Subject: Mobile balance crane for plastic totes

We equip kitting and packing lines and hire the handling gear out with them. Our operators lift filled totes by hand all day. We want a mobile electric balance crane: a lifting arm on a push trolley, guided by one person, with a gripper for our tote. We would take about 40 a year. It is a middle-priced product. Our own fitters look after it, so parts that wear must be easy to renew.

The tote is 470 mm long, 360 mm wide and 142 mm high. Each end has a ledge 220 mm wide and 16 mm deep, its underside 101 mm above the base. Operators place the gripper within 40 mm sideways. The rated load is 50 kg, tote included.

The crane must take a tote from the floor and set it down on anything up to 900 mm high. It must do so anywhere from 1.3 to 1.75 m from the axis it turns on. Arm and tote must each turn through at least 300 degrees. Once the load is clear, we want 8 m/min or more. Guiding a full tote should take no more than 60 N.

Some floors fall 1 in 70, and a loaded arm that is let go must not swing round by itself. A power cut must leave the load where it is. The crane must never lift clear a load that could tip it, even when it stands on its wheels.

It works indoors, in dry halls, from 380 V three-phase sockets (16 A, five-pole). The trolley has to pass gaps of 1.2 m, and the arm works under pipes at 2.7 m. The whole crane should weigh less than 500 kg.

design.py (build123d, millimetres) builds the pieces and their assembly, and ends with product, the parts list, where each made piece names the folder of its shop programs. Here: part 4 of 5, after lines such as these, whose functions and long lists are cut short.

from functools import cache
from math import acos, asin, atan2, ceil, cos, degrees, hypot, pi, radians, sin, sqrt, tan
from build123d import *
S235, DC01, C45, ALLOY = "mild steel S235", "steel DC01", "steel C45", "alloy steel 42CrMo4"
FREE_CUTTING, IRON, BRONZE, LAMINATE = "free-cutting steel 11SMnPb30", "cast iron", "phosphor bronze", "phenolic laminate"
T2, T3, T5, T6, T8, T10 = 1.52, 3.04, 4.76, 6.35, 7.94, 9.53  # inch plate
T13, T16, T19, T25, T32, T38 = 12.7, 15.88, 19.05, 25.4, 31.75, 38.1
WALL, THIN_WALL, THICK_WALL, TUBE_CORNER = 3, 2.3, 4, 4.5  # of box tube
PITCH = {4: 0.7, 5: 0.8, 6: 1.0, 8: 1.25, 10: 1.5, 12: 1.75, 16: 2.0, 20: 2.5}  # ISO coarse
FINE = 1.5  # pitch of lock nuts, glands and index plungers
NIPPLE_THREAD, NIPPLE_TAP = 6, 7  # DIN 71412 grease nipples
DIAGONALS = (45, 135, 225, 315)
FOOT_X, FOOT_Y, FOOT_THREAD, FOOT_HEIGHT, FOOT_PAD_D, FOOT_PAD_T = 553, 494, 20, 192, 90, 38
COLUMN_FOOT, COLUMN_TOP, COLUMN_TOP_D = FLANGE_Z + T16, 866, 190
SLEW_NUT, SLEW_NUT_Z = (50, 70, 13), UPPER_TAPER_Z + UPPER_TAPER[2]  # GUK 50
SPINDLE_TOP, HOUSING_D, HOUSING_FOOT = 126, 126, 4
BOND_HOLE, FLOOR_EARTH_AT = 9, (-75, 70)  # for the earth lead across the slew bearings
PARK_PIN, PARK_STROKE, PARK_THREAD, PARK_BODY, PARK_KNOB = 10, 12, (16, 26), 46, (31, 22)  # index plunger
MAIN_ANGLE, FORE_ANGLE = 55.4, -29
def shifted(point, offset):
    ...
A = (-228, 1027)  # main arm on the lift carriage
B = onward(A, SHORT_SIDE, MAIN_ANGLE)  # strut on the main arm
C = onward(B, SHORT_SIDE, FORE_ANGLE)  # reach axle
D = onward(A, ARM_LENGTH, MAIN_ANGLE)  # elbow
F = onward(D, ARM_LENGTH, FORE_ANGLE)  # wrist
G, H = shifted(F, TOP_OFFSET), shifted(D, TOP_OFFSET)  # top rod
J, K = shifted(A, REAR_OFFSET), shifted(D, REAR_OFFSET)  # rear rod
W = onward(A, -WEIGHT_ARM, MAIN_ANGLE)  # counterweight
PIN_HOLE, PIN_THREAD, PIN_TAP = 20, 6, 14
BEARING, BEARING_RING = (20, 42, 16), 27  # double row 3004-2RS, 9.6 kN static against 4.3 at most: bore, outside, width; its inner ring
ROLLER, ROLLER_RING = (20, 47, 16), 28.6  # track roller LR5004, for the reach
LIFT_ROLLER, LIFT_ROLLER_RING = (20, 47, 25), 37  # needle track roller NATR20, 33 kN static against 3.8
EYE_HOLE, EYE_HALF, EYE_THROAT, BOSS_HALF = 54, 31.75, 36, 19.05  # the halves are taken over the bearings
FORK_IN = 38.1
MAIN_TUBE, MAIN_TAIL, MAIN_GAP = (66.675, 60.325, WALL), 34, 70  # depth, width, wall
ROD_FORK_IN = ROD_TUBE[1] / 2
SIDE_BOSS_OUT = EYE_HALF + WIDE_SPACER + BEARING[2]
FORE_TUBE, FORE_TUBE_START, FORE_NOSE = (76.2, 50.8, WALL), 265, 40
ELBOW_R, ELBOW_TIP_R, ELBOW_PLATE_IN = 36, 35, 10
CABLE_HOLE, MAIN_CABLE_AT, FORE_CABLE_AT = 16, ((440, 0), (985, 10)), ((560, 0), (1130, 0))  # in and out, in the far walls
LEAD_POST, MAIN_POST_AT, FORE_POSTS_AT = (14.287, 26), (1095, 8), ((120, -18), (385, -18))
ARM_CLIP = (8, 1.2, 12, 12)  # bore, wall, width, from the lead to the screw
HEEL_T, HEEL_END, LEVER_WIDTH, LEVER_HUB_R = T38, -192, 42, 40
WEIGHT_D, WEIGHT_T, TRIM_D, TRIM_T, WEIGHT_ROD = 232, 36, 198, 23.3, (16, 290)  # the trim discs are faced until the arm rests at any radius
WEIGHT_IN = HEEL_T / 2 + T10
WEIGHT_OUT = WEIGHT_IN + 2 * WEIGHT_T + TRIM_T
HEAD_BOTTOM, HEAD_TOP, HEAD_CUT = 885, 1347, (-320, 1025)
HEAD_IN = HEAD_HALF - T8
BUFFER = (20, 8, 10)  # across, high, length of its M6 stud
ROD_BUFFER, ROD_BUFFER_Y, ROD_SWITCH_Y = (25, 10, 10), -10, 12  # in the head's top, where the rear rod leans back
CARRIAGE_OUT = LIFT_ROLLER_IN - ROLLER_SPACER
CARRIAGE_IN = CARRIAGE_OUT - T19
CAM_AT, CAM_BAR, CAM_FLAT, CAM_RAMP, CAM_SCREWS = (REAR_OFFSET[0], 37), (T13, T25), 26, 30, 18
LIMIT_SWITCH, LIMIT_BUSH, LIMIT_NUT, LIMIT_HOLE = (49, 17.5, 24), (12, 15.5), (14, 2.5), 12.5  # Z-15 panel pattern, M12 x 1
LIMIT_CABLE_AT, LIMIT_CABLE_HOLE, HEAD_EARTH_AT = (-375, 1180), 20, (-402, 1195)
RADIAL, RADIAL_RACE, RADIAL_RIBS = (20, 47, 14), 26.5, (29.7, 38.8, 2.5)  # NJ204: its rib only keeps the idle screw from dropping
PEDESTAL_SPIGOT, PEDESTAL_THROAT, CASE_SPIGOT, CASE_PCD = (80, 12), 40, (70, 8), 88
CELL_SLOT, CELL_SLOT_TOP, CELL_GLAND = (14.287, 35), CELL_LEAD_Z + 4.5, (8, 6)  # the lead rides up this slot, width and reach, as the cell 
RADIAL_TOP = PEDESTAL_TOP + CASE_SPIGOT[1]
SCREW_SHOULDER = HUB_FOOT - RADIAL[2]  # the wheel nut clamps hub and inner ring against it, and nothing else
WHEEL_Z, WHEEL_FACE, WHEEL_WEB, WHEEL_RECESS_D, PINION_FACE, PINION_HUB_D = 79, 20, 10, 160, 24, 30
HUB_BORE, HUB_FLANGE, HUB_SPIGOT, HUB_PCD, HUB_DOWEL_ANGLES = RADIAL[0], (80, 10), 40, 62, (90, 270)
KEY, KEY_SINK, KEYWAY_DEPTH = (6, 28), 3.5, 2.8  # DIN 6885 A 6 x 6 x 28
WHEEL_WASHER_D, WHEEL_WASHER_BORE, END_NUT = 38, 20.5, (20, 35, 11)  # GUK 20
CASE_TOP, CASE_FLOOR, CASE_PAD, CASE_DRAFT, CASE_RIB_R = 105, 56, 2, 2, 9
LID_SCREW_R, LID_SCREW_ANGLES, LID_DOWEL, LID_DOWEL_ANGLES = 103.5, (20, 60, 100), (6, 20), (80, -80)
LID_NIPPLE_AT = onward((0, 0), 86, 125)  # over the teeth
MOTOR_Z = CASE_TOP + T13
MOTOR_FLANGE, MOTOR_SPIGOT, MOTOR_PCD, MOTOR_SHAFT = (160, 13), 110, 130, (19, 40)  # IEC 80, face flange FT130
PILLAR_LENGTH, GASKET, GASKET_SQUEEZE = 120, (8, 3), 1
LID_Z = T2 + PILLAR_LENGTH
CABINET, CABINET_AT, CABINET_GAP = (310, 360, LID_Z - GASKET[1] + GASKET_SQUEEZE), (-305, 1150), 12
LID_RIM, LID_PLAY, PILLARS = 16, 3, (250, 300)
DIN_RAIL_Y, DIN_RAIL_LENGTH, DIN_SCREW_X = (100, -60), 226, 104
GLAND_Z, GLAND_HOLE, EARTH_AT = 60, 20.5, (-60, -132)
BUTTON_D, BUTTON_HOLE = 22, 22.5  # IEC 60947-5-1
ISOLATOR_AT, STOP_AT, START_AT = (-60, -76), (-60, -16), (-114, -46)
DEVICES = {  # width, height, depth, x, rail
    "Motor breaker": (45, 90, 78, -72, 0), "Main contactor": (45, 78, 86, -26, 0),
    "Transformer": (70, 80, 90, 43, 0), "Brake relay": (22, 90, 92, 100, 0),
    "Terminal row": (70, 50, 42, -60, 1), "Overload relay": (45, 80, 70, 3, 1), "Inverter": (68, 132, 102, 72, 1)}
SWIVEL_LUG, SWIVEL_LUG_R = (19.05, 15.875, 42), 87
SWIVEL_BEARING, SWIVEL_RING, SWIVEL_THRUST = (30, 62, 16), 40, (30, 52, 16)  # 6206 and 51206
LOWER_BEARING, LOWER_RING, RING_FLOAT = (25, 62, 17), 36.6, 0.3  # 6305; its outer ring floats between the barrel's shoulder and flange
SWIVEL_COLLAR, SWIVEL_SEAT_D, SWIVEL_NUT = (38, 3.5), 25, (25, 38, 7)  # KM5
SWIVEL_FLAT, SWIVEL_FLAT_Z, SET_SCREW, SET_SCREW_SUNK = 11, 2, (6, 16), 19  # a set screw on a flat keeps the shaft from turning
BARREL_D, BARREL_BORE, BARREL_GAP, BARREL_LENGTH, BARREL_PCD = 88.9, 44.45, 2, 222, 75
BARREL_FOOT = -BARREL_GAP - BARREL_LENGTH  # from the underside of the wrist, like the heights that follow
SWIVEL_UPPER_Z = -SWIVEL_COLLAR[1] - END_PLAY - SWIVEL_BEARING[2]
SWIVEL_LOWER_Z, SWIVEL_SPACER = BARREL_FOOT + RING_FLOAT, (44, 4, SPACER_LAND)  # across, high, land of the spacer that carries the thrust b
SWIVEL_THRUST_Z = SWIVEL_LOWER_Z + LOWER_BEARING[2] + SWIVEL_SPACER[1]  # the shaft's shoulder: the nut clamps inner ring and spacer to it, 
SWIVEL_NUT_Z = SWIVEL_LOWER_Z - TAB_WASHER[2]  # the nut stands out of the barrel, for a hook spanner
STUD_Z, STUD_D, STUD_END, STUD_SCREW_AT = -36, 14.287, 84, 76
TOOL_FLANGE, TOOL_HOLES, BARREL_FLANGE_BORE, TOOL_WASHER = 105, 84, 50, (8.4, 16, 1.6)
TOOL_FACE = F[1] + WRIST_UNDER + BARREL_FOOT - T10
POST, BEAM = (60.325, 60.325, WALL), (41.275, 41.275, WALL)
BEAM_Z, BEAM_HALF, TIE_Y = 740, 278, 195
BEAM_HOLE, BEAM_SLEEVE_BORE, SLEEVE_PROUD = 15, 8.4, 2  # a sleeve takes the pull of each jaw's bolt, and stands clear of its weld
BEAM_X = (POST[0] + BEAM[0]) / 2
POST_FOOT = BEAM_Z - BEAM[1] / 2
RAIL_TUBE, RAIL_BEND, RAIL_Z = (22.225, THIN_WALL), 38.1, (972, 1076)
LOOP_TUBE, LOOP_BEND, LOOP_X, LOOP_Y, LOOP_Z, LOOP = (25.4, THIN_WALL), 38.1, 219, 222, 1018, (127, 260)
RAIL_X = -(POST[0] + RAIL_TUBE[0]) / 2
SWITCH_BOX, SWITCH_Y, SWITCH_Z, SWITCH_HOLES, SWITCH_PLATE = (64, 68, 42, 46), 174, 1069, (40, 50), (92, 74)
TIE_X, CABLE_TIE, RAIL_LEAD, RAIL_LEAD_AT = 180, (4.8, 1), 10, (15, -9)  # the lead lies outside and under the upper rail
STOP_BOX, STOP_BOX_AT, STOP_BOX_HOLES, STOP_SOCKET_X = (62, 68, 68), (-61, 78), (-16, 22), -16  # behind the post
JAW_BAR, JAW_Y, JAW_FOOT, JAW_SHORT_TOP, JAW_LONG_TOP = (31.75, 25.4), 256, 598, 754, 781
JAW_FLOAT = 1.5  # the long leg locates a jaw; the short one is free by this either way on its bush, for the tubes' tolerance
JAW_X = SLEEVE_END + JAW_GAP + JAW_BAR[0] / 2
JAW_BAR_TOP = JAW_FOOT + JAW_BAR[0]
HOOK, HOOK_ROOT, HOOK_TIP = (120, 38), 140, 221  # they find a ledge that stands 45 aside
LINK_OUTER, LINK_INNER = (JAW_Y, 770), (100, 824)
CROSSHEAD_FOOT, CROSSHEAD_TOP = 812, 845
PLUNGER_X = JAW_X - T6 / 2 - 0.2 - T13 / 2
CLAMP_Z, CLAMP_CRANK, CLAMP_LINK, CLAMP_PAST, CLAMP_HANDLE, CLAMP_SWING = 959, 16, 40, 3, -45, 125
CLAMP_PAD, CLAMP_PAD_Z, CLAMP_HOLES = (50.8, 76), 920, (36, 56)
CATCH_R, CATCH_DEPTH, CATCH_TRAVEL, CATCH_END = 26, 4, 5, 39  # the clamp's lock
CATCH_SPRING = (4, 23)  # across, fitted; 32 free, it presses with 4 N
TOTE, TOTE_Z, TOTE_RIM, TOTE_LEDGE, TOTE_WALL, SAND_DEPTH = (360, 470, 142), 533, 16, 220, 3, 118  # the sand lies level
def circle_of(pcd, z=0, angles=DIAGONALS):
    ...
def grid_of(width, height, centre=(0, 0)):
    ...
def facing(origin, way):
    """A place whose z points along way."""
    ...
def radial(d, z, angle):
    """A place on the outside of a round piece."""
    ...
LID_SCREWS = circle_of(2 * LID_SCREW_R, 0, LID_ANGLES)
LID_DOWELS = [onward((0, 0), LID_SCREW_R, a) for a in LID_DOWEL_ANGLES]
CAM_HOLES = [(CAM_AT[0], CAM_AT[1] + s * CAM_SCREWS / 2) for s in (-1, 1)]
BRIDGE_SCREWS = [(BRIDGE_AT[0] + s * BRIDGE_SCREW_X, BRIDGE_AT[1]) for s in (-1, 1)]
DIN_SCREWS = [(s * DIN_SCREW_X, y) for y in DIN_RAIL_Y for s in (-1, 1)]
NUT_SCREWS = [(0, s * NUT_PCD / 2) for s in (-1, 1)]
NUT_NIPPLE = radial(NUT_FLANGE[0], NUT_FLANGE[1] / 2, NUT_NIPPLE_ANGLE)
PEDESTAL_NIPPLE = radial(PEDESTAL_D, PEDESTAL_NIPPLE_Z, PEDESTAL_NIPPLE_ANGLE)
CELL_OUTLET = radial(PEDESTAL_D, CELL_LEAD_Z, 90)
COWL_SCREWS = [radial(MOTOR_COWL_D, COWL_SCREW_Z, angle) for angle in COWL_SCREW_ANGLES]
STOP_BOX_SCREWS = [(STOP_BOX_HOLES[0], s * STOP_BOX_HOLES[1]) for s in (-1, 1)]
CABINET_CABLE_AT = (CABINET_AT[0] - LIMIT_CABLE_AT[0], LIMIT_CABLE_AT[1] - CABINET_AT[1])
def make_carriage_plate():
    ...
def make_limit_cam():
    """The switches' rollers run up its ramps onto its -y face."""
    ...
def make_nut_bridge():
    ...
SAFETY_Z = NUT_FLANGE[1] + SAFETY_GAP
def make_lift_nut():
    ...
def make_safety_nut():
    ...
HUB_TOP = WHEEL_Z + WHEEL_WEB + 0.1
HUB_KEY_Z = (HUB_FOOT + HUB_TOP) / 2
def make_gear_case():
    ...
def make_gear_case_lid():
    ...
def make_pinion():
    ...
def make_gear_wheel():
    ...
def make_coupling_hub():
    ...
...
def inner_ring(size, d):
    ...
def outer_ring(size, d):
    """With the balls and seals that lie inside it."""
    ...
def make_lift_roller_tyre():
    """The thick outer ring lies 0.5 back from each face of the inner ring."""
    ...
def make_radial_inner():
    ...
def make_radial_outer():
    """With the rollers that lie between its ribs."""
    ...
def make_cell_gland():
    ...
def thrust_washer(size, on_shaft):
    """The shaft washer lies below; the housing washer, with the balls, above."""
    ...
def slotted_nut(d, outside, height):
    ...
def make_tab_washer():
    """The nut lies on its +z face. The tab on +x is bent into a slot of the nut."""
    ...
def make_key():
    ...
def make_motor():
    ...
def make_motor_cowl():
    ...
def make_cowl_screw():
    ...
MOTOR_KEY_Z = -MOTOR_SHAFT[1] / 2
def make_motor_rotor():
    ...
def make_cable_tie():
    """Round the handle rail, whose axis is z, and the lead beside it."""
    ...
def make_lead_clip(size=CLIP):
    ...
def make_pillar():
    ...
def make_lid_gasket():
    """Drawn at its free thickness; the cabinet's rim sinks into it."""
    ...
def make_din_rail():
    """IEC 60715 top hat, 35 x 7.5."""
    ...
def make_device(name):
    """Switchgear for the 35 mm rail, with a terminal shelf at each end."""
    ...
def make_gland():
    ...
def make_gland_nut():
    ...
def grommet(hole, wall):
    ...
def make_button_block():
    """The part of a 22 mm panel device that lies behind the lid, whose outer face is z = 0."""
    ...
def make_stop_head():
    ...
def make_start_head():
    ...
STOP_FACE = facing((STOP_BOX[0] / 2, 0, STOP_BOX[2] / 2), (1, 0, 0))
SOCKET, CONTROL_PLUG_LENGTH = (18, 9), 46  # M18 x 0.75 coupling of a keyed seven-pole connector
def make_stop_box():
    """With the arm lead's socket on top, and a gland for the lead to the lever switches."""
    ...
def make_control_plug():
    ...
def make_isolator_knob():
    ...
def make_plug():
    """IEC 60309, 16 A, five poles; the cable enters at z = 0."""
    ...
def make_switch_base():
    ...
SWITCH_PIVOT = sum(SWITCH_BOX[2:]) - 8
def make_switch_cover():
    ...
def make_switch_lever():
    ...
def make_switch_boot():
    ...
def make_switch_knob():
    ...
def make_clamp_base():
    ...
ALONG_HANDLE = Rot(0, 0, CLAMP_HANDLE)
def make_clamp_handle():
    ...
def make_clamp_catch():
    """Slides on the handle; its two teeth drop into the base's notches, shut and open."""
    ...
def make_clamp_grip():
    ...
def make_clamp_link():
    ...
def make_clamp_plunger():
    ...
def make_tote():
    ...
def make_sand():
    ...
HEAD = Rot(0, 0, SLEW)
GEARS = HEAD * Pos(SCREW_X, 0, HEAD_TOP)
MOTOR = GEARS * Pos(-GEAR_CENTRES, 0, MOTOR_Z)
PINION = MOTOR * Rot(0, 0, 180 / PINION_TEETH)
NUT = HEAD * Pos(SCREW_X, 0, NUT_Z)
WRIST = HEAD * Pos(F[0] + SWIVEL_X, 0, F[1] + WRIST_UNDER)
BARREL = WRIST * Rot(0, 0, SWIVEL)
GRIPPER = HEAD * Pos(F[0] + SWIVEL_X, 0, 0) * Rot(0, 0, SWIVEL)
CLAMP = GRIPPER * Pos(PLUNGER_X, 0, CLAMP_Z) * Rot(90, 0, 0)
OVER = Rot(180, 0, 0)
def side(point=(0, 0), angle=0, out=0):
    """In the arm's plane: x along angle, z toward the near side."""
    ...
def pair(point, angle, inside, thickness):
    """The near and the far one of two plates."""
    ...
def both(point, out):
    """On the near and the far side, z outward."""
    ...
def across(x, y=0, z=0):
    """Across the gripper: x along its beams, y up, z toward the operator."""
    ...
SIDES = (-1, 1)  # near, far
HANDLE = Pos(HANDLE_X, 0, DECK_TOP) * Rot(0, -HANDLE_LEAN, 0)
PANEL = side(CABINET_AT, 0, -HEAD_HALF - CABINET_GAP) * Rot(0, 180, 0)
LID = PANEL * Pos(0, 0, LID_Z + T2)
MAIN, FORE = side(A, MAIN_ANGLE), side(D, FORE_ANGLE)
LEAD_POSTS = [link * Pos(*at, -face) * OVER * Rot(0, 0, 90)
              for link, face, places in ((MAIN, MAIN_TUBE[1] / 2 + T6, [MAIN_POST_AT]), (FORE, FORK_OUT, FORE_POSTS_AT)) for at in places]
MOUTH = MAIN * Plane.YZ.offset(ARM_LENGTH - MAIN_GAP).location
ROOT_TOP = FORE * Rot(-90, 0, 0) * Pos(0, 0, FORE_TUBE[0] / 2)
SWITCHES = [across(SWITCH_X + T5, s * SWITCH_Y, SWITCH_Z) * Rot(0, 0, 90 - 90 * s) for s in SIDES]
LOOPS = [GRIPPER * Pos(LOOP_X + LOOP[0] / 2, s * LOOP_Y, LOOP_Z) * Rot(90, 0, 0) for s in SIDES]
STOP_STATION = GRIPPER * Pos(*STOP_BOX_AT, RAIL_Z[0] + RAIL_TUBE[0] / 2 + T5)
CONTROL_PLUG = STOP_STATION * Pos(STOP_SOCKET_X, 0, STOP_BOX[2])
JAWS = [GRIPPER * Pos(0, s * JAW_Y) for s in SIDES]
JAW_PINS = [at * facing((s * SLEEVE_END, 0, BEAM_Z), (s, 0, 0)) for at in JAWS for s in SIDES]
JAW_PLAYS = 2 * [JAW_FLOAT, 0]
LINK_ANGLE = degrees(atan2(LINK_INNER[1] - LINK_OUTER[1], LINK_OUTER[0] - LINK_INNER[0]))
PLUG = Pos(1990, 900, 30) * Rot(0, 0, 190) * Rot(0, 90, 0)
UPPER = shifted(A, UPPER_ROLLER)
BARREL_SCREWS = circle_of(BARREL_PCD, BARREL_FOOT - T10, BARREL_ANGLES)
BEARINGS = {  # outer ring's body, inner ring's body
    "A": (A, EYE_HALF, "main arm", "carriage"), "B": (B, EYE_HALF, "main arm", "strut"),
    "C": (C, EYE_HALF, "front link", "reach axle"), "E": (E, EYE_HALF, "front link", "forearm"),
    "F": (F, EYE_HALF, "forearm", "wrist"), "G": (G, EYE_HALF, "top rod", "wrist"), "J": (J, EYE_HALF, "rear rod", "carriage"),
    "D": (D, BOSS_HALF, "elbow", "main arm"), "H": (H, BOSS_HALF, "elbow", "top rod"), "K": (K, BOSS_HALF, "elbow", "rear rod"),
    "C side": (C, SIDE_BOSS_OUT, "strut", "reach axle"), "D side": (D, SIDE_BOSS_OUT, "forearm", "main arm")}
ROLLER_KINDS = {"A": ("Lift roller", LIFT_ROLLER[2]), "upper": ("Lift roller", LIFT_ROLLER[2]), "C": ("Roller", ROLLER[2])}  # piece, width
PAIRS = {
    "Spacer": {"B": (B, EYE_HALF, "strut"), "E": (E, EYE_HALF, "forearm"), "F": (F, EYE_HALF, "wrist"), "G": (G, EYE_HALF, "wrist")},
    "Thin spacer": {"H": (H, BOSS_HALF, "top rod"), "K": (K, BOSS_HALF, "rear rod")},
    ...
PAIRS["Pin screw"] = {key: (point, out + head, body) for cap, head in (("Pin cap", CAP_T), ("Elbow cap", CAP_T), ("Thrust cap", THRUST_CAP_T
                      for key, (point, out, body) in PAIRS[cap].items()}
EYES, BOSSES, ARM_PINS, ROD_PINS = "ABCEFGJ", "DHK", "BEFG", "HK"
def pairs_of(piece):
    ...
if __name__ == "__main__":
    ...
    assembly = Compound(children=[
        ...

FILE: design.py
        GEARS * CELL_OUTLET * make_cell_gland(),  # Cell gland-1
        *[at * make_grease_nipple() for at in (GEARS * PEDESTAL_NIPPLE, GEARS * Pos(*LID_NIPPLE_AT, MOTOR_Z), NUT * NUT_NIPPLE)],  # Grease nipple
        GEARS * Pos(0, 0, SCREW_SHOULDER) * make_radial_inner(),  # Screw inner ring-1
        GEARS * Pos(0, 0, RADIAL_TOP - RADIAL[2]) * make_radial_outer(),  # Screw outer ring-1
        GEARS * make_gear_case(),  # Gear case-1
        *[GEARS * Pos(at) * cap_screw(8, 25) for at in circle_of(CASE_PCD, CASE_FLOOR)],  # Case screw
        GEARS * Pos(HUB_BORE / 2 - KEY_SINK, 0, HUB_KEY_Z) * make_key(),  # Key-1
        PINION * Pos(MOTOR_SHAFT[0] / 2 - KEY_SINK, 0, MOTOR_KEY_Z) * make_key(),  # Key-2
        GEARS * make_coupling_hub(),  # Coupling hub-1
        GEARS * Pos(0, 0, WHEEL_Z) * make_gear_wheel(),  # Gear wheel-1
        *[GEARS * Pos(at) * OVER * dowel(*LID_DOWEL) for at in circle_of(HUB_PCD, WHEEL_Z + WHEEL_WEB, HUB_DOWEL_ANGLES)],  # Wheel dowel
        *[GEARS * Pos(at) * cap_screw(6, 20) for at in circle_of(HUB_PCD, WHEEL_Z + WHEEL_WEB)],  # Wheel screw
        GEARS * Pos(0, 0, HUB_TOP) * make_wheel_washer(),  # Wheel washer-1
        GEARS * Pos(0, 0, HUB_TOP + T3) * slotted_nut(*END_NUT),  # Wheel nut-1
        GEARS * Pos(0, 0, CASE_TOP) * make_gear_case_lid(),  # Gear case lid-1
        *[GEARS * Pos(x, y, MOTOR_Z) * cap_screw(6, 20) for x, y, _ in LID_SCREWS],  # Lid screw
        *[GEARS * Pos(x, y, CASE_TOP - LID_DOWEL[1] / 2) * dowel(*LID_DOWEL) for x, y in LID_DOWELS],  # Lid dowel
        MOTOR * make_motor(),  # Motor stator-1
        MOTOR * make_motor_cowl(),  # Motor cowl-1
        *[MOTOR * at * make_cowl_screw() for at in COWL_SCREWS],  # Cowl screw
        PINION * make_motor_rotor(),  # Motor rotor-1
        *[MOTOR * Pos(at) * OVER * sunk_screw(8, 25) for at in circle_of(MOTOR_PCD, -T13)],  # Motor screw
        PINION * Pos(0, 0, -MOTOR_SHAFT[1]) * make_pinion(),  # Pinion-1
        PINION * Pos(0, 0, -MOTOR_SHAFT[1] - T3) * make_pinion_washer(),  # Pinion washer-1
        PINION * Pos(0, 0, -MOTOR_SHAFT[1] - T3) * OVER * cap_screw(6, 16),  # Pinion screw-1

        *[at * make_carriage_plate() for at in pair(A, 0, CARRIAGE_IN, T19)],  # Carriage plate
        NUT * make_nut_bridge(),  # Nut bridge-1
        *[at * cap_screw(10, 35) for point in BRIDGE_SCREWS for at in both(shifted(A, point), CARRIAGE_OUT)],  # Bridge screw
        NUT * make_lift_nut(),  # Lift nut-1
        NUT * Pos(0, 0, SAFETY_Z) * make_safety_nut(),  # Safety nut-1
        *[NUT * Pos(at) * make_nut_screw() for at in NUT_SCREWS],  # Nut screw
        side(shifted(A, CAM_AT), -90, -CARRIAGE_OUT - CAM_BAR[1] / 2) * make_limit_cam(),  # Limit cam-1
        *[side(shifted(A, point), 0, -CARRIAGE_IN) * cap_screw(5, 25) for point in CAM_HOLES],  # Cam screw
        *[at * make_roller_stub() for at in both(UPPER, CARRIAGE_IN)],  # Roller stub
        side(A) * make_lift_axle(),  # Lift axle-1
        side(J) * make_anchor_pin(),  # Anchor pin-1
        side(C) * make_reach_axle(),  # Reach axle-1
        side(D) * make_elbow_pin(),  # Elbow pin-1
        *[side(BEARINGS[key][0]) * make_arm_pin() for key in ARM_PINS],  # Arm pin
        *[side(BEARINGS[key][0]) * make_rod_pin() for key in ROD_PINS],  # Rod pin
        *[side(BEARINGS[key][0]) * make_eye() for key in EYES],  # Eye
        *[side(BEARINGS[key][0], 0, BEARING[2] - EYE_HALF) * make_eye_sleeve() for key in EYES],  # Eye sleeve
        *[side(BEARINGS[key][0]) * make_elbow_boss() for key in BOSSES],  # Elbow boss
        *[side(BEARINGS[key][0], 0, BEARING[2] - BOSS_HALF) * make_boss_sleeve() for key in BOSSES],  # Boss sleeve
        *[at * make_boss_sleeve() for at in both(D, SIDE_BOSS_OUT - BEARING[2] - 2 * (BOSS_HALF - BEARING[2]))],  # Boss sleeve
        *[at * make_side_boss() for point in (C, D) for at in both(point, FORK_IN)],  # Side boss
        *[at * inner_ring(BEARING, BEARING_RING) for at in pairs_of("Bearing inner ring")],  # Bearing inner ring
        *[at * outer_ring(BEARING, BEARING_RING) for at in pairs_of("Bearing outer ring")],  # Bearing outer ring
        *[at * inner_ring(ROLLER, ROLLER_RING) for at in pairs_of("Roller inner ring")],  # Roller inner ring
        *[at * outer_ring(ROLLER, ROLLER_RING) for at in pairs_of("Roller inner ring")],  # Roller outer ring
        *[at * inner_ring(LIFT_ROLLER, LIFT_ROLLER_RING) for at in pairs_of("Lift roller inner ring")],  # Lift roller inner ring

        *[at * make_lift_roller_tyre() for at in pairs_of("Lift roller inner ring")],  # Lift roller outer ring
        *[at * make_roller_spacer() for at in pairs_of("Roller spacer")],  # Roller spacer
        *[at * make_spacer() for at in pairs_of("Spacer")],  # Spacer
        *[at * make_thin_spacer() for at in pairs_of("Thin spacer")],  # Thin spacer
        *[at * make_wide_spacer() for at in pairs_of("Wide spacer")],  # Wide spacer
        *[at * make_long_spacer() for at in pairs_of("Long spacer")],  # Long spacer
        *[at * make_pin_cap() for at in pairs_of("Pin cap")],  # Pin cap
        *[at * make_elbow_cap() for at in pairs_of("Elbow cap")],  # Elbow cap
        *[at * make_thrust_cap() for at in pairs_of("Thrust cap")],  # Thrust cap
        *[at * sunk_screw(PIN_THREAD, 16) for at in pairs_of("Pin screw")],  # Pin screw

        MAIN * make_main_tube(),  # Main tube-1
        *[at * make_main_fork() for at in pair(D, MAIN_ANGLE + 180, MAIN_TUBE[1] / 2, T6)],  # Main fork
        MAIN * Plane.YZ.offset(-MAIN_TAIL - T6).location * make_main_end_plate(),  # Main end plate-1
        MOUTH * make_main_mouth_plate(),  # Main mouth plate-1
        side(A) * make_heel(),  # Heel-1
        *[at * make_lever_plate() for at in pair(A, 0, HEEL_T / 2, T10)],  # Lever plate
        side(W, 0, -HEEL_T / 2) * make_weight_hub(),  # Weight hub-1
        *[at * make_weight_disc() for k in (0, 1) for at in both(W, WEIGHT_IN + k * WEIGHT_T)],  # Weight disc
        *[at * make_trim_disc() for at in both(W, WEIGHT_OUT - TRIM_T)],  # Trim disc
        side(W, 0, WEIGHT_ROD[1] / 2) * rod(*WEIGHT_ROD),  # Weight rod-1
        *[at * hex_nut(16, 14.8, 4.8) for at in both(W, WEIGHT_OUT)],  # Weight nut
        *[at * make_strut_plate() for at in pair(B, FORE_ANGLE, FORK_IN, T6)],  # Strut plate
        side(C, MAIN_ANGLE) * make_front_link_tube(),  # Front link tube-1
        side(J, MAIN_ANGLE) * make_rod_tube(),  # Rod tube-1
        side(G, FORE_ANGLE + 180) * make_rod_tube(),  # Rod tube-2
        *[at * make_rod_fork() for point, angle in ((K, MAIN_ANGLE + 180), (H, FORE_ANGLE)) for at in pair(point, angle, ROD_FORK_IN, T6)],  # Rod fork
        *[at * make_elbow_plate() for at in pair(D, 0, ELBOW_PLATE_IN, T5)],  # Elbow plate
        FORE * make_forearm_tube(),  # Forearm tube-1
        *[FORE * turn * Pos(0, 0, FORK_IN) * make_root_side() for turn in (Pos(), OVER)],  # Root side
        ROOT_TOP * make_root_top(),  # Root top-1
        FORE * Rot(90, 0, 0) * Pos(0, 0, FORE_TUBE[0] / 2) * make_root_bottom(),  # Root bottom-1
        *[MAIN * Pos(*at, -MAIN_TUBE[1] / 2) * OVER * grommet(CABLE_HOLE, WALL) for at in MAIN_CABLE_AT],  # Arm grommet
        *[FORE * Pos(*at, -FORE_TUBE[1] / 2) * OVER * grommet(CABLE_HOLE, WALL) for at in FORE_CABLE_AT],  # Arm grommet
        *[at * make_lead_post() for at in LEAD_POSTS],  # Lead post
        *[at * Pos(0, 0, LEAD_POST[1]) * make_lead_clip(ARM_CLIP) for at in LEAD_POSTS],  # Arm clip
        *[at * Pos(0, 0, LEAD_POST[1] + 2 * ARM_CLIP[1]) * cap_screw(4, 8) for at in LEAD_POSTS],  # Clip screw
        *[at * make_wrist_cheek() for at in pair(F, 0, FORK_IN, T6)],  # Wrist cheek
        WRIST * make_wrist_base(),  # Wrist base-1
        WRIST * Pos(-SWIVEL_LUG_R, 0) * make_swivel_lug(),  # Swivel lug-1
        WRIST * make_swivel_shaft(),  # Swivel shaft-1
        WRIST * Pos(0, 0, T13) * ring(21, 37, 3),  # Shaft washer-1
        WRIST * Pos(0, 0, T13 + 3) * slotted_nut(*END_NUT),  # Shaft nut-1
        WRIST * radial(2 * (SWIVEL_FLAT + SET_SCREW[1]), T13 / 2, 90) * set_screw(*SET_SCREW),  # Shaft set screw-1
        WRIST * Pos(0, 0, SWIVEL_UPPER_Z) * inner_ring(SWIVEL_BEARING, SWIVEL_RING),  # Swivel inner ring-1
        WRIST * Pos(0, 0, SWIVEL_UPPER_Z) * outer_ring(SWIVEL_BEARING, SWIVEL_RING),  # Swivel outer ring-1
        WRIST * Pos(0, 0, SWIVEL_LOWER_Z) * inner_ring(LOWER_BEARING, LOWER_RING),  # Lower swivel inner ring-1
        WRIST * Pos(0, 0, SWIVEL_LOWER_Z) * outer_ring(LOWER_BEARING, LOWER_RING),  # Lower swivel outer ring-1
        WRIST * Pos(0, 0, SWIVEL_THRUST_Z) * thrust_washer(SWIVEL_THRUST, True),  # Swivel shaft washer-1
        WRIST * Pos(0, 0, SWIVEL_THRUST_Z) * thrust_washer(SWIVEL_THRUST, False),  # Swivel housing washer-1
        WRIST * Pos(0, 0, SWIVEL_THRUST_Z - SWIVEL_SPACER[1]) * make_swivel_spacer(),  # Swivel spacer-1
        WRIST * Pos(0, 0, SWIVEL_LOWER_Z) * OVER * make_tab_washer(),  # Tab washer-1
        WRIST * Pos(0, 0, SWIVEL_NUT_Z) * OVER * slotted_nut(*SWIVEL_NUT),  # Swivel nut-1
        BARREL * make_swivel_barrel(),  # Swivel barrel-1
        BARREL * Pos(BARREL_D / 2, 0, STUD_Z) * Rot(0, 90, 0) * make_swivel_stud(),  # Swivel stud-1
        BARREL * Pos(STUD_SCREW_AT, 0, STUD_Z + STUD_D / 2) * cap_screw(5, 25),  # Stud screw-1
        BARREL * Pos(0, 0, BARREL_FOOT - T10) * make_barrel_flange(),  # Barrel flange-1
        *[BARREL * Pos(at) * OVER * sunk_screw(6, 20) for at in BARREL_SCREWS],  # Barrel screw
        *[GRIPPER * Pos(x, y, TOOL_FACE + T10) * ring(*TOOL_WASHER) for x, y in grid_of(TOOL_HOLES, TOOL_HOLES)],  # Tool washer
        *[GRIPPER * Pos(x, y, TOOL_FACE + T10 + TOOL_WASHER[2]) * cap_screw(8, 30) for x, y in grid_of(TOOL_HOLES, TOOL_HOLES)],  # Tool screw

        GRIPPER * Pos(0, 0, TOOL_FACE - T10) * make_post_flange(),  # Post flange-1
        GRIPPER * Pos(0, 0, POST_FOOT) * make_post(),  # Post-1
        *[across(s * BEAM_X, 0, BEAM_Z) * make_beam() for s in SIDES],  # Beam
        *[at * OVER * make_beam_sleeve() for at in JAW_PINS],  # Beam sleeve
        *[GRIPPER * Pos(0, s * TIE_Y, BEAM_Z) * make_beam_tie() for s in SIDES],  # Beam tie
        *[GRIPPER * facing((sx * BEAM_X, sy * BEAM_HALF, BEAM_Z), (0, sy, 0)) * make_beam_cap() for sx in SIDES for sy in SIDES],  # Beam cap
        *[GRIPPER * Pos(RAIL_X, 0, z) * make_handle_rail() for z in RAIL_Z],  # Handle rail
        *[at * Rot(0, 0, -90 * s) * Pos(-LOOP[1] / 2, 0) * make_loop_half() for at in LOOPS for s in SIDES],  # Loop half
        *[at * Pos(0, 0, -T5) * make_switch_plate() for at in SWITCHES],  # Switch plate
        *[at * grommet(CABLE_HOLE, T5) for at in SWITCHES],  # Switch grommet
        *[at * make_switch_base() for at in SWITCHES],  # Switch base
        *[at * make_switch_cover() for at in SWITCHES],  # Switch cover
        *[at * Pos(0, 0, SWITCH_PIVOT) * make_switch_lever() for at in SWITCHES],  # Switch lever
        *[at * Pos(0, 0, SWITCH_PIVOT) * make_switch_boot() for at in SWITCHES],  # Switch boot
        *[at * Pos(0, 0, SWITCH_PIVOT) * make_switch_knob() for at in SWITCHES],  # Switch knob
        *[at * Pos(s * SWITCH_HOLES[0] / 2, s * SWITCH_HOLES[1] / 2, -T5) * OVER * cap_screw(4, 14) for at in SWITCHES for s in SIDES],  # Switch screw
        STOP_STATION * Pos(0, 0, -T5) * make_stop_shelf(),  # Stop shelf-1
        STOP_STATION * make_stop_box(),  # Stop box-1
        *[STOP_STATION * Pos(x, y, -T5) * OVER * cap_screw(4, 14) for x, y in STOP_BOX_SCREWS],  # Switch screw
        CONTROL_PLUG * make_control_plug(),  # Control plug-1
        *[across(TIE_X, s * LOOP_Y, RAIL_Z[1]) * Rot(0, 90 - 90 * s, 0) * make_cable_tie() for s in SIDES],  # Cable tie
        across(POST[0] / 2, 0, CLAMP_PAD_Z) * make_clamp_pad(),  # Clamp pad-1
        CLAMP * make_clamp_base(),  # Clamp base-1
        CLAMP * make_clamp_handle(),  # Clamp handle-1
        CLAMP * make_clamp_grip(),  # Clamp grip-1
        CLAMP * make_clamp_catch(),  # Clamp catch-1
        CLAMP * ALONG_HANDLE * Pos(CATCH_END, 0) * Rot(0, 90, 0) * ring(CATCH_SPRING[0] - 1, *CATCH_SPRING),  # Catch spring-1
        CLAMP * make_clamp_link(),  # Clamp link-1
        CLAMP * make_clamp_plunger(),  # Clamp plunger-1
        *[across(POST[0] / 2 + T13 + 4, y, z) * cap_screw(5, 14) for y, z in grid_of(*CLAMP_HOLES, (0, CLAMP_PAD_Z))],  # Clamp screw
        across(PLUNGER_X) * make_crosshead(),  # Crosshead-1
        GRIPPER * Pos(PLUNGER_X, 0, CROSSHEAD_FOOT) * OVER * cap_screw(6, 45),  # Crosshead screw-1
        *[at * Pos(-JAW_X - JAW_FLOAT, 0, BEAM_Z) * make_short_leg() for at in JAWS],  # Short leg
        *[at * Pos(JAW_X, 0, BEAM_Z) * make_long_leg() for at in JAWS],  # Long leg
        *[at * Pos(-JAW_FLOAT / 2, 0, JAW_FOOT) * make_jaw_bar() for at in JAWS],  # Jaw bar
        *[GRIPPER * Pos(0, s * HOOK_TIP, JAW_BAR_TOP) * Rot(0, 0, 90 - 90 * s) * make_hook() for s in SIDES],  # Hook
        *[at * make_jaw_bush() for at in JAW_PINS[1::2]],  # Jaw bush
        *[at * make_long_jaw_bush() for at in JAW_PINS[::2]],  # Long jaw bush
        *[at * Pos(0, 0, jaw_bush_length(play)) * button_screw(8, 90) for at, play in zip(JAW_PINS, JAW_PLAYS)],  # Jaw bolt
        *[at * Pos(0, 0, -BEAM[0] - SLEEVE_PROUD) * OVER * hex_nut(8, 6.8, 2.4) for at in JAW_PINS],  # Jaw nut
        *[across(JAW_X, s * LINK_OUTER[0], LINK_OUTER[1]) * Rot(0, 0, 90 + s * (90 - LINK_ANGLE)) * make_jaw_link() for s in SIDES],  # Jaw link
        *[across(JAW_X + JAW_BAR[0] / 2, s * LINK_OUTER[0], LINK_OUTER[1]) * button_screw(8, 30) for s in SIDES],  # Outer link bolt
        *[across(JAW_X + T6 / 2 + 0.2, s * LINK_INNER[0], LINK_INNER[1]) * button_screw(8, 30) for s in SIDES],  # Inner link bolt
        *[across(PLUNGER_X - T13 / 2, s * LINK_INNER[0], LINK_INNER[1]) * OVER * hex_nut(8, 6.8, 2.4) for s in SIDES],  # Link nut
        GRIPPER * Pos(0, 0, TOTE_Z) * make_tote(),  # Tote-1
        GRIPPER * Pos(0, 0, TOTE_Z) * make_sand(),  # Sand-1

        PANEL * make_cabinet(),  # Cabinet-1
        LID * OVER * make_cabinet_lid(),  # Cabinet lid-1
        PANEL * Pos(0, 0, LID_Z) * make_lid_gasket(),  # Lid gasket-1
        *[PANEL * Pos(x, y, -CABINET_GAP) * make_cabinet_spacer() for x, y in grid_of(*PILLARS)],  # Cabinet spacer
        *[PANEL * Pos(x, y, T2) * make_pillar() for x, y in grid_of(*PILLARS)],  # Pillar
        *[LID * Pos(x, y) * button_screw(6, 12) for x, y in grid_of(*PILLARS)],  # Cabinet screw
        *[PANEL * Pos(0, y, T2) * make_din_rail() for y in DIN_RAIL_Y],  # DIN rail
        *[PANEL * Pos(x, y, T2 + 1) * cap_screw(4, 8) for x, y in DIN_SCREWS],  # DIN screw
        *[PANEL * Pos(x, y) * OVER * hex_nut(4, 3.2) for x, y in DIN_SCREWS],  # DIN nut
        PANEL * Pos(*EARTH_AT, T2) * cap_screw(4, 8),  # Earth screw-1
        LID * Pos(EARTH_AT) * cap_screw(4, 8),  # Earth screw-2
        side(HEAD_EARTH_AT, 0, -HEAD_IN) * cap_screw(4, 8),  # Earth screw-3
        HEAD * Pos(*FLOOR_EARTH_AT, HEAD_BOTTOM + T19) * cap_screw(4, 8),  # Earth screw-4
        Pos(0, 0, COLUMN_TOP + SPINDLE_TOP) * cap_screw(4, 8),  # Earth screw-5
        PANEL * Pos(EARTH_AT) * OVER * hex_nut(4, 3.2),  # Earth nut-1
        LID * Pos(*EARTH_AT, -T2) * OVER * hex_nut(4, 3.2),  # Earth nut-2
        PANEL * Pos(DEVICES["Motor breaker"][3], DIN_RAIL_Y[0], T2) * make_device("Motor breaker"),  # Motor breaker-1
        PANEL * Pos(DEVICES["Main contactor"][3], DIN_RAIL_Y[0], T2) * make_device("Main contactor"),  # Main contactor-1
        PANEL * Pos(DEVICES["Transformer"][3], DIN_RAIL_Y[0], T2) * make_device("Transformer"),  # Transformer-1
        PANEL * Pos(DEVICES["Brake relay"][3], DIN_RAIL_Y[0], T2) * make_device("Brake relay"),  # Brake relay-1
        PANEL * Pos(DEVICES["Terminal row"][3], DIN_RAIL_Y[1], T2) * make_device("Terminal row"),  # Terminal row-1
        PANEL * Pos(DEVICES["Overload relay"][3], DIN_RAIL_Y[1], T2) * make_device("Overload relay"),  # Overload relay-1
        PANEL * Pos(DEVICES["Inverter"][3], DIN_RAIL_Y[1], T2) * make_device("Inverter"),  # Inverter-1
        *[PANEL * at * make_gland() for at in GLANDS],  # Gland
        *[PANEL * at * Pos(0, 0, -T2) * OVER * make_gland_nut() for at in GLANDS],  # Gland nut
        PANEL * Pos(*CABINET_CABLE_AT, T2) * grommet(LIMIT_CABLE_HOLE, T2),  # Cabinet grommet-1
        LID * Pos(STOP_AT) * make_button_block(),  # Stop contacts-1
        LID * Pos(STOP_AT) * make_stop_head(),  # Stop button-1
        STOP_STATION * STOP_FACE * make_stop_head(),  # Stop button-2
        LID * Pos(START_AT) * make_button_block(),  # Start contacts-1
        LID * Pos(START_AT) * make_start_head(),  # Start button-1
        LID * Pos(ISOLATOR_AT) * make_button_block(),  # Isolator-1
        LID * Pos(ISOLATOR_AT) * make_isolator_knob(),  # Isolator knob-1
        PLUG * make_plug(),  # Plug-1
    ])

    # ============================================================ the product
    BLUE, GREEN, ORANGE = "#1d4a9a paint", "#123d1b paint", "#e0621a paint"
    ZINC, BRIGHT, BLACK = "zinc steel", "steel", "blackened steel"
    MADE = {
        (S235, BLUE): ["Deck plate", "Deck member", "Cross member", "Castor pad", "Foot lug", "Column seat", "Handle socket", "Push handle",
                       "Slew housing", "Slew cap", "Near side", "Far side", "Head front", "Head rear", "Head floor", "Head ledge", "Tower return",
                       "Head top", "Cheek plate", "Cheek foot", "Cheek flange", "Roller cage", "Steady bracket", "Pedestal", "Gear case lid",
                       "Carriage plate", "Nut bridge", "Eye", "Elbow boss", "Side boss", "Pin cap", "Elbow cap", "Main tube", "Main fork", "Heel",
                       "Main end plate", "Lever plate", "Weight hub", "Weight disc", "Trim disc", "Strut plate", "Front link tube", "Rod tube", "Rod fork",
                       "Elbow plate", "Forearm tube", "Root side", "Root top", "Root bottom", "Wrist cheek", "Wrist base", "Swivel lug",
                       "Head stop", "Lift stop", "Main mouth plate", "Buffer pad", "Corner strap", "Switch rail", "Steady plate",
                       "Far cheek plate", "Drag lug", "Park lug", "Lead post"],
        (S235, GREEN): ["Column flange", "Column tube", "Column gusset", "Column top", "Spindle socket", "Column stop"],
        (S235, ORANGE): ["Post flange", "Post", "Beam", "Beam sleeve", "Beam tie", "Beam cap", "Handle rail", "Loop half", "Switch plate", "Clamp pad", "Stop shelf"],
        (S235, ZINC): ["Barrel flange", "Short leg", "Long leg", "Jaw bar", "Hook", "Jaw link", "Crosshead", "Limit cam"],
        (S235, BRIGHT): ["Wheel washer", "Pinion washer"],
        (S235, "chrome"): ["Swivel barrel"],
        (FREE_CUTTING, BLACK): ["Spacer", "Thin spacer", "Wide spacer", "Long spacer", "Roller spacer", "Eye sleeve", "Boss sleeve", "Swivel spacer"],
        (FREE_CUTTING, ZINC): ["Cabinet spacer"],
        (ALLOY, BLACK): ["Swivel stud"],
        (C45, BRIGHT): ["Guide rail", "Reach rail", "Lead screw", "Coupling hub", "Swivel shaft"],
        (ALLOY, BRIGHT): ["Slew spindle", "Arm pin", "Rod pin", "Elbow pin", "Anchor pin", "Lift axle", "Reach axle", "Roller stub", "Pinion", "Gear wheel"],
        (IRON, BLUE): ["Gear case"],
        (LAMINATE, "#5a3a1e plastic"): ["Drag shoe"],
        (BRONZE, "bronze"): ["Lift nut", "Safety nut", "Thrust cap", "Jaw bush", "Long jaw bush"],
        (DC01, "#c9c4a8 paint"): ["Cabinet", "Cabinet lid"]}
    STANDARD = {
        "ISO4762 M4x8": ["DIN screw", "Earth screw", "Clip screw"], "ISO4762 M4x14": ["Switch screw"], "ISO4762 M5x14": ["Clamp screw"],
        "ISO4762 M5x25": ["Stud screw", "Cam screw"], "ISO4762 M6x16": ["Slew cap screw", "Pinion screw", "Pad screw"], "ISO4762 M6x20": ["Lid screw", "Wheel screw"],
        "ISO4762 M6x25": ["Steady plate screw"], "ISO4762 M6x45": ["Crosshead screw"], "ISO4762 M8x16": ["Castor screw", "Cheek flange screw"],
        "ISO4762 M8x20": ["Top screw", "Guide screw", "Cheek foot screw", "Steady screw"], "ISO4762 M8x25": ["Pedestal screw", "Case screw"],
        "ISO4762 M10x35": ["Bridge screw"], "ISO10642 M6x16": ["Pin screw", "Rail screw"], "ISO10642 M6x20": ["Barrel screw"], "ISO10642 M8x25": ["Motor screw"],
        "ISO7380 M6x12": ["Cabinet screw"], "ISO7380 M8x30": ["Inner link bolt", "Outer link bolt"], "ISO7380 M8x90": ["Jaw bolt"],
        "ISO4017 M12x55": ["Spindle lock screw"], "ISO4017 M16x35": ["Column bolt"], f"ROD M16x{WEIGHT_ROD[1]}": ["Weight rod"],
        "ISO4032 M4": ["DIN nut", "Earth nut"], "ISO7040 M16": ["Weight nut"], "ISO7040 M8": ["Jaw nut", "Link nut"],
        "ISO7089 M20": ["Shaft washer"], "ISO2338 6x20": ["Lid dowel", "Wheel dowel"], "ISO2338 8x24": ["Guide dowel"], "ISO4026 M6x16": ["Shaft set screw"],
        "ISO4762 M8x30": ["Tool screw"], "ISO7089 M8": ["Tool washer"], "ISO4026 M20x20": ["Drag screw"], "ISO4035 M16x1.5": ["Park nut"]}
    DARK_SCREWS = ("Top screw", "Guide screw", "Pin screw", "Tool screw", "Stud screw", "Weight nut", "Weight rod", "Spindle lock screw", "Lid screw", "Pedestal screw")

    def thread(d, start, end, male=False, pitch=None):
        return {"male": male, "d": d, "pitch": pitch or PITCH[d], "from": list(start), "to": list(end)}

    def unit(name, *parts):
        """The parts of one bought unit: piece, finish, material, grams, and its threads."""
        return {piece: {"bought": name, "finish": finish, "material": material, "grams": grams, **({"threads": threads} if threads else {})}
                for piece, finish, material, grams, *threads in parts}

    pieces = {name: {"folder": name.lower().replace(" ", "_"), "material": material, "finish": finish} for (material, finish), names in MADE.items() for name in names}
    pieces |= {name: {"bought": size, **({"finish": BLACK} if name in DARK_SCREWS else {})} for size, names in STANDARD.items() for name in names}
    pieces["Column stop"]["folder"] = pieces["Head stop"]["folder"] = "slew_stop"
    collar = thread(BUTTON_D, (0, 0, -T2), (0, 0, -T2 - 14), pitch=1)
    barrel = thread(BUTTON_D, (0, 0, 0), (0, 0, -12), True, 1)
    bushing = thread(LIMIT_BUSH[0], (0, 0, 0), (0, 0, LIMIT_BUSH[1]), True, 1)

    for bought in (
            unit("swivel castor 110 x 40, 250 kg, polyurethane on iron", ("Castor plate", ZINC, "steel", 550), ("Castor fork", BLUE, "steel", 410), ("Castor axle", ZINC, "steel", 70),
                 ("Castor pedal", BLACK, "steel", 60), ("Castor wheel", "light grey paint", "cast iron", 750), ("Castor tyre", "#4a3d1c rubber", "rubber", 150)),
            unit("levelling foot M20 x 190, pad 90", ("Foot pad", "#23291f paint", "cast iron", 750),
                 ("Foot stem", ZINC, "steel", 450, thread(FOOT_THREAD, (0, 0, FOOT_PAD_T), (0, 0, FOOT_HEIGHT), True))),
            unit("tapered roller bearing 32012", ("Lower slew cone", BRIGHT, "steel", 390), ("Lower slew cup", BRIGHT, "steel", 200)),
            unit("tapered roller bearing 32010", ("Upper slew cone", BRIGHT, "steel", 240), ("Upper slew cup", BRIGHT, "steel", 130)),
            unit("ball bearing 6206-2RS", ("Swivel inner ring", BRIGHT, "steel", 65), ("Swivel outer ring", BRIGHT, "steel", 135)),
            unit("ball bearing 6305-2RS", ("Lower swivel inner ring", BRIGHT, "steel", 70), ("Lower swivel outer ring", BRIGHT, "steel", 160)),
            unit("cylindrical roller bearing NJ204", ("Screw inner ring", BRIGHT, "steel", 30), ("Screw outer ring", BRIGHT, "steel", 80)),
            unit("double row angular contact ball bearing 3004-2RS", ("Bearing inner ring", BRIGHT, "steel", 28), ("Bearing outer ring", BRIGHT, "steel", 62)),
            unit("track roller bearing LR5004-2RS", ("Roller inner ring", BRIGHT, "steel", 32), ("Roller outer ring", BRIGHT, "steel", 98)),
            unit("needle track roller bearing NATR20-PP", ("Lift roller inner ring", BRIGHT, "steel", 90), ("Lift roller outer ring", BRIGHT, "steel", 155)),
            unit("ring load cell 20 kN, 27 x 47 x 15", ("Load cell", BRIGHT, "steel", 120)),
            unit("cable gland M8, for 2 to 4 mm", ("Cell gland", "chrome", "brass", 8, thread(CELL_GLAND[0], (0, 0, 0), (0, 0, -CELL_GLAND[1]), True))),
            unit("index plunger with rest position, pin 10, stroke 12, M16 x 1.5",
                 ("Park plunger", BLACK, "steel", 45, thread(PARK_THREAD[0], (0, 0, 0), (0, 0, PARK_THREAD[1]), True, FINE)), ("Park pin", BLACK, "steel", 45)),
            unit("die spring ISO 10243 16 x 25, heavy, 118 N/mm", ("Drag spring", "red paint", "spring steel", 14)),
            unit("shoulder screw ISO 7379 10 x 35", ("Nut screw", BLACK, "steel", 36, thread(8, (0, 0, 0), (0, 0, -13), True))),
            unit("grease nipple DIN 71412 A M6", ("Grease nipple", ZINC, "steel", 3, thread(NIPPLE_THREAD, (0, 0, 0), (0, 0, -5.5), True))),
            unit("thick washer DIN 7349 M6", ("Steady washer", ZINC, "steel", 4.6)),
            unit("thrust ball bearing 51205", ("Thrust shaft washer", BRIGHT, "steel", 40), ("Thrust housing washer", BRIGHT, "steel", 70)),
            unit("thrust ball bearing 51206", ("Swivel shaft washer", BRIGHT, "steel", 48), ("Swivel housing washer", BRIGHT, "steel", 82)),
            unit("shaft seal 70 x 95 x 10 NBR", ("Slew seal", "black rubber", "rubber NBR", 55)),
            unit("shaft seal 35 x 72 x 7 NBR", ("Screw seal", "black rubber", "rubber NBR", 35)),
            *[unit(f"slotted lock nut with nylon insert, GUK {d} x {FINE}", (name, ZINC, "steel", grams, thread(d, (0, 0, 0), (0, 0, height), pitch=FINE)))
              for name, (d, _, height), grams in (("Slew nut", SLEW_NUT, 160), ("Wheel nut", END_NUT, 42), ("Shaft nut", END_NUT, 42))],
            unit("slotted lock nut DIN 981 KM5", ("Swivel nut", BRIGHT, "steel", 28, thread(SWIVEL_NUT[0], (0, 0, 0), (0, 0, SWIVEL_NUT[2]), pitch=FINE))),
            unit("tab washer DIN 5406 MB5", ("Tab washer", BRIGHT, "steel", 6)),
            unit("sintered bronze bush 16 x 22 x 12", ("Steady bush", "bronze", "sintered bronze", 15)),
            unit("parallel key DIN 6885 A 6 x 6 x 28", ("Key", BRIGHT, "steel", 8)),
            unit("polyurethane buffer 20 x 8, 90 Shore A, with M6 stud",
                 ("Buffer", "black rubber", "rubber PU", 7, thread(6, (0, 0, 0), (0, 0, -BUFFER[2]), True))),
            unit("polyurethane buffer 25 x 10, 90 Shore A, with M6 stud",
                 ("Rod buffer", "black rubber", "rubber PU", 11, thread(6, (0, 0, 0), (0, 0, -ROD_BUFFER[2]), True))),
            unit("three-phase brake motor IEC 80, 380 V 0.75 kW 2.0 A, 1390 r/min, spring brake 7.5 N m, face flange 160",
                 ("Motor stator", "#17306a paint", "aluminium", 10800, *[thread(8, (x, y, 0), (x, y, MOTOR_FLANGE[1] + 7)) for x, y, _ in circle_of(MOTOR_PCD)]),
                 ("Motor cowl", BLUE, "steel", 700), ("Cowl screw", ZINC, "steel", 2),
                 ("Motor rotor", BRIGHT, "steel", 3000, thread(6, (0, 0, -MOTOR_SHAFT[1]), (0, 0, 16 - MOTOR_SHAFT[1])))),
            unit("roller plunger limit switch 24 V 5 A, 3.5 mm overtravel", ("Limit switch", "black plastic", "plastic", 45, bushing), ("Limit plunger", BRIGHT, "steel", 10)),
            unit("plunger limit switch 24 V 5 A, 5.5 mm overtravel", ("Rod switch", "black plastic", "plastic", 45, bushing), ("Rod plunger", BRIGHT, "steel", 6)),
            unit("panel nut M12 x 1", ("Switch nut", ZINC, "steel", 1.2, thread(LIMIT_BUSH[0], (0, 0, 0), (0, 0, LIMIT_NUT[1]), pitch=1))),
            unit("lever switch 24 V 3 A, on-off-on, spring return",
                 ("Switch base", "black plastic", "plastic", 170, *[thread(4, (*at, 0), (*at, 11)) for at in grid_of(*SWITCH_HOLES)[::2]]),
                 ("Switch cover", "#9a9a8c paint", "aluminium", 150), ("Switch lever", "chrome", "steel", 45),
                 ("Switch boot", "black rubber", "rubber", 2), ("Switch knob", "black plastic", "plastic", 3)),
            unit("stop button box 24 V 3 A, with contact block, seven-pole socket and gland",
                 ("Stop box", "dark grey paint", "aluminium", 260, *[thread(4, (*at, 0), (*at, 11)) for at in STOP_BOX_SCREWS],
                  thread(BUTTON_D, STOP_FACE.position, (STOP_FACE * Pos(0, 0, -14)).position, pitch=1),
                  thread(SOCKET[0], (STOP_SOCKET_X, 0, STOP_BOX[2]), (STOP_SOCKET_X, 0, STOP_BOX[2] + SOCKET[1]), True, 0.75))),
            unit("keyed seven-pole cable plug 24 V 5 A, with cord grip", ("Control plug", "black plastic", "PA6", 25, thread(SOCKET[0], (0, 0, 1), (0, 0, SOCKET[1]), pitch=0.75))),
            unit("push-pull toggle clamp with safety lock, 27 mm stroke, 1.4 kN", ("Clamp base", BLACK, "steel", 215), ("Clamp handle", ZINC, "steel", 30),
                 ("Clamp grip", "#b3231a plastic", "PVC", 15), ("Clamp link", ZINC, "steel", 12), ("Clamp catch", BLACK, "steel", 22), ("Catch spring", BRIGHT, "spring steel", 0.4),
                 ("Clamp plunger", ZINC, "steel", 40, thread(6, (0, CROSSHEAD_TOP - CLAMP_Z, 0), (0, CROSSHEAD_TOP - CLAMP_Z + 16, 0)))),
            unit("hexagon pillar M6 x 120, male-female",
                 ("Pillar", ZINC, "steel", 85, thread(6, (0, 0, 0), (0, 0, 0.5 - T2 - CABINET_GAP - T8), True),
                  thread(6, (0, 0, PILLAR_LENGTH), (0, 0, PILLAR_LENGTH - 14)))),
            unit("top-hat rail 35 x 7.5", ("DIN rail", ZINC, "steel", 75)),
            unit("motor circuit breaker 380 V, 2.5 to 4 A", ("Motor breaker", "light grey plastic", "plastic", 260)),
            unit("contactor 380 V 9 A, coil 24 V, with holding contact", ("Main contactor", "dark grey plastic", "plastic", 330)),
            unit("vector frequency inverter 380 V 0.75 kW 2.5 A, with start dwell, fast stop and brake output", ("Inverter", "dark grey plastic", "plastic", 850)),
            unit("brake rectifier with relay 380 V 1 A, switching the DC side, input 24 V", ("Brake relay", "light grey plastic", "plastic", 110)),
            unit("load limiter relay 24 V for a strain-gauge cell, with two set points, 10 ms", ("Overload relay", "light grey plastic", "plastic", 170)),
            unit("control transformer 380 / 24 V 40 VA, fused", ("Transformer", "dark grey plastic", "plastic", 1100)),
            unit("row of 12 triple terminals 2.5 mm2, with earth terminals", ("Terminal row", "light grey plastic", "plastic", 130)),
            unit("contact block with collar for a 22 mm stop button, 24 V 3 A", ("Stop contacts", "black plastic", "plastic", 50, collar)),
            unit("latching mushroom head 22 mm", ("Stop button", "red plastic", "plastic", 35, barrel)),
            unit("contact block with collar for a 22 mm start button, 24 V 3 A", ("Start contacts", "black plastic", "plastic", 50, collar)),
            unit("push button head 22 mm", ("Start button", "green plastic", "plastic", 15, barrel)),
            unit("self-adhesive foam strip 8 x 3, EPDM", ("Lid gasket", "black rubber", "foam", 5)),
            unit("cable tie 4.8", ("Cable tie", "white plastic", "PA6", 1)),
            unit("rubber grommet 9 for 3 mm walls", ("Cap grommet", "black rubber", "rubber", 0.5)),
            unit("rotary isolator switch 380 V 16 A, three poles", ("Isolator", "black plastic", "plastic", 100, collar)),
            unit("padlockable isolator handle 22 mm", ("Isolator knob", "yellow plastic", "plastic", 30, barrel)),
            unit("cable gland M20", ("Gland", "black plastic", "PA6", 10, thread(20, (0, 0, 0), (0, 0, -9), True, FINE))),
            unit("gland lock nut M20", ("Gland nut", "black plastic", "PA6", 2, thread(20, (0, 0, 0), (0, 0, 6), pitch=FINE))),
            unit("rubber grommet 16 for 3 mm walls", ("Arm grommet", "black rubber", "rubber", 1)),
            unit("rubber grommet 16 for 5 mm walls", ("Switch grommet", "black rubber", "rubber", 1)),
            unit("rubber grommet 20 for 1.5 mm walls", ("Cabinet grommet", "black rubber", "rubber", 1)),
            unit("rubber grommet 20 for 8 mm walls", ("Head grommet", "black rubber", "rubber", 2)),
            unit("cable P-clip 8", ("Arm clip", "black plastic", "PA6", 1)),
            unit("cable P-clip 5", ("Lead clip", "black plastic", "PA6", 0.5)),
            unit("plug IEC 60309, 380 V 16 A, five poles", ("Plug", "red plastic", "PA6", 180)),
            unit("stacking tote 470 x 360 x 142", ("Tote", "#1c35b0 plastic", "HDPE", 1300)),
            unit("test load of dry sand", ("Sand", "#9a8a3c paint", "sand", 22000))):
        pieces |= bought
    pieces["Tote"]["prop"] = pieces["Sand"]["prop"] = True

    # ------------------------------------------------------------ names of copies, points and directions
    def one(*names):
        return [f"{name}-1" for name in names]

    def copies(piece, last, first=1):
        return [f"{piece}-{k}" for k in range(first, last + 1)]

    def two(piece, key):
        """The near and the far copy at a pivot."""
        k = 2 * list(PAIRS.get(piece) or PAIRS[piece.replace("outer", "inner")]).index(key)
        return copies(piece, k + 2, k + 1)

    def roller(key, part="outer"):
        return two(f"{ROLLER_KINDS[key][0]} {part} ring", key)

    def spacers(key):
        return two(next(piece for piece in ("Spacer", "Thin spacer", "Wide spacer", "Long spacer") if key in PAIRS[piece]), key)

    def eye(key):
        return f"Eye-{EYES.index(key) + 1}" if key in EYES else f"Elbow boss-{BOSSES.index(key) + 1}"

    def sleeve(key):
        return f"Eye sleeve-{EYES.index(key) + 1}" if key in EYES else f"Boss sleeve-{BOSSES.index(key) + 1}"

    PINS = {"A": "Lift axle-1", "C": "Reach axle-1", "D": "Elbow pin-1", "J": "Anchor pin-1",
            **dict(zip(ARM_PINS, copies("Arm pin", 4))), **dict(zip(ROD_PINS, copies("Rod pin", 2)))}
    SIDE_BOSSES = {"C side": copies("Side boss", 2), "D side": copies("Side boss", 4, 3)}
    SIDE_SLEEVES = copies("Boss sleeve", 5, 4)

    def point(place, x=0, y=0, z=0):
        return [round(v, 3) for v in (place * Pos(x, y, z)).position]

    def way(place, x, y, z):
        return [round(v, 6) for v in (place * Pos(x, y, z)).position - place.position]

    def pivot(at, y=0):
        return point(HEAD, at[0], y, at[1])

    def slanting(angle):
        return way(HEAD, cos(radians(angle)), 0, sin(radians(angle)))

    ABOVE, BELOW, AHEAD, BEHIND, NEAR, FAR = [0, 0, 1], [0, 0, -1], slanting(0), slanting(180), way(HEAD, 0, -1, 0), way(HEAD, 0, 1, 0)
    OPERATOR, BACK, ENDS = way(GRIPPER, 1, 0, 0), way(GRIPPER, -1, 0, 0), [way(GRIPPER, 0, s, 0) for s in SIDES]
    SIDE_NAMES = ("near", "far")
    LIMIT_NAMES = ("upper limit", "lower limit", "rod limit")

    # ------------------------------------------------------------ weldments: MIG, in jigs; each piece, what it is welded to, and whence it comes
    OUTWARD = [way(Rot(0, 0, a), 0, -1, 0) for a in (0, 90, 180, 270)]
    WELDMENTS = {
        "trolley": [("Deck plate-1",),
                    *[(f"Deck member-{k}", ["Deck plate-1", *copies("Deck member", k - 1, max(k - 1, 1)), *(one("Deck member") if k == 4 else [])], BELOW) for k in (1, 2, 3, 4)],
                    *[(name, ["Deck plate-1", "Deck member-2", "Deck member-4"], BELOW) for name in copies("Cross member", 2)],
                    *[(f"Castor pad-{k}", [f"Deck member-{k}", f"Deck member-{(k - 2) % 4 + 1}"], BELOW) for k in (1, 2, 3, 4)],
                    *[(f"Corner strap-{k}", [f"Deck member-{k}", f"Deck member-{(k - 2) % 4 + 1}"], BELOW) for k in (1, 2, 3, 4)],
                    *[(f"Foot lug-{k}", [f"Deck member-{m}"], OUTWARD[m - 1]) for k, m in zip((1, 2, 3, 4), (4, 2, 2, 4))],
                    ("Column seat-1", one("Deck plate"), ABOVE), *[(name, one("Deck plate"), ABOVE) for name in copies("Handle socket", 2)],
                    ("Push handle-1", copies("Handle socket", 2), way(HANDLE, 0, 0, 1))],
        "column": [("Column top-1",), ("Column stop-1", one("Column top"), ABOVE), ("Spindle socket-1", one("Column top"), BELOW),
                   ("Column tube-1", one("Column top"), BELOW), ("Column flange-1", one("Column tube"), BELOW),
                   *[(f"Column gusset-{k}", one("Column tube", "Column flange"), way(Rot(0, 0, a), 1, 0, 0)) for k, a in enumerate(DIAGONALS, 1)]],
        "head": [("Head floor-1",), ("Slew housing-1", one("Head floor"), ABOVE), ("Near side-1", one("Head floor"), NEAR), ("Far side-1", one("Head floor"), FAR),
                 ("Head front-1", one("Near side", "Far side", "Head floor"), AHEAD), ("Head rear-1", one("Near side", "Far side"), BEHIND),
                 ("Switch rail-1", one("Far side"), ABOVE),
                 *[(name, one("Head floor"), BELOW) for name in one("Head stop", "Drag lug", "Park lug")],
                 ("Lift stop-1", one("Near side"), BELOW), ("Lift stop-2", one("Far side"), BELOW),
                 *[(f"Tower return-{k}", [plate], AHEAD) for k, plate in enumerate(one("Near side", "Far side"), 1)],
                 *[(f"Head ledge-{k}", [plate, "Head front-1"], ABOVE) for k, plate in enumerate(one("Near side", "Far side"), 1)]],
        **{f"{name} cheek": [(plate,), (f"Roller cage-{k}", [plate], inward), (f"Cheek flange-{k}", [plate], BEHIND), (f"Cheek foot-{k}", [plate, f"Cheek flange-{k}"], BELOW)]
           for k, name, plate, inward in zip((1, 2), SIDE_NAMES, one("Cheek plate", "Far cheek plate"), (FAR, NEAR))},
        "main arm": [("Main tube-1",), *[(eye(key), one("Main tube"), NEAR) for key in "AB"], ("Main mouth plate-1", one("Main tube"), slanting(MAIN_ANGLE)),
                     ("Main fork-1", one("Main tube"), NEAR), ("Main fork-2", one("Main tube"), FAR), ("Lead post-1", ["Main fork-2"], FAR),
                     ("Main end plate-1", one("Main tube"), slanting(MAIN_ANGLE + 180)), ("Heel-1", one("Main end plate"), slanting(MAIN_ANGLE + 180)),
                     ("Lever plate-1", one("Heel"), NEAR), ("Lever plate-2", one("Heel"), FAR)],
        "front link": [("Front link tube-1",), *[(eye(key), one("Front link tube"), NEAR) for key in "CE"]],
        **{name: [(f"Rod tube-{k}",), (eye(key), [f"Rod tube-{k}"], NEAR), (f"Rod fork-{2 * k - 1}", [f"Rod tube-{k}"], NEAR), (f"Rod fork-{2 * k}", [f"Rod tube-{k}"], FAR)]
           for k, name, key in ((1, "rear rod", "J"), (2, "top rod", "G"))},
        "elbow": [("Elbow plate-1",), *[(eye(key), one("Elbow plate"), NEAR) for key in BOSSES], ("Elbow plate-2", [eye(key) for key in BOSSES], FAR)],
        **{f"{name} strut": [(f"Strut plate-{k}",), (f"Side boss-{k}", [f"Strut plate-{k}"], out)] for k, name, out in zip((1, 2), SIDE_NAMES, (NEAR, FAR))},
        "forearm": [("Forearm tube-1",), (eye("F"), one("Forearm tube"), NEAR), ("Root top-1", one("Forearm tube"), slanting(FORE_ANGLE + 90)),
                    ("Root bottom-1", one("Forearm tube"), slanting(FORE_ANGLE - 90)),
                    *[step for k, out in ((1, NEAR), (2, FAR))
                      for step in ((f"Root side-{k}", one("Forearm tube", "Root top", "Root bottom"), out), (f"Side boss-{k + 2}", [f"Root side-{k}"], out))],
                    *[(name, ["Root side-2"], FAR) for name in copies("Lead post", 3, 2)]],
        "wrist": [("Wrist base-1",), ("Swivel lug-1", one("Wrist base"), BELOW), *[(name, one("Wrist base"), ABOVE) for name in copies("Wrist cheek", 2)]],
        "gripper": [("Post-1",), ("Beam-1", one("Post"), BACK), ("Beam-2", one("Post"), OPERATOR), *[(name, copies("Beam", 2), BELOW) for name in copies("Beam tie", 2)],
                    *[(f"Beam sleeve-{k + 1}", [f"Beam-{k % 2 + 1}"], (BACK, OPERATOR)[k % 2]) for k in range(4)],
                    *[(f"Beam cap-{k + 1}", [f"Beam-{k // 2 + 1}"], ENDS[k % 2]) for k in range(4)], ("Clamp pad-1", one("Post"), OPERATOR), ("Post flange-1", one("Post"), ABOVE),
                    *[(name, one("Post"), BACK) for name in copies("Handle rail", 2)], ("Stop shelf-1", one("Handle rail"), BACK),
                    *[step for k in (1, 2) for step in ((f"Loop half-{2 * k - 1}", one("Handle rail"), OPERATOR),
                                                        (f"Loop half-{2 * k}", [f"Loop half-{2 * k - 1}", "Handle rail-2"], OPERATOR),
                                                        (f"Switch plate-{k}", [f"Loop half-{2 * k}"], ENDS[2 - k]))]],
        **{f"{name} jaw": [(f"Jaw bar-{k}",), *[(f"{piece}-{k}", [f"Jaw bar-{k}"], ABOVE) for piece in ("Hook", "Short leg", "Long leg")]]
           for k, name in enumerate(SIDE_NAMES, 1)}}

    def welded(name):
        return [step[0] for step in WELDMENTS[name]]

    def pressed(names, seats):
        return [[name, seats if isinstance(seats, str) else seats[k], "press"] for k, name in enumerate(names)]
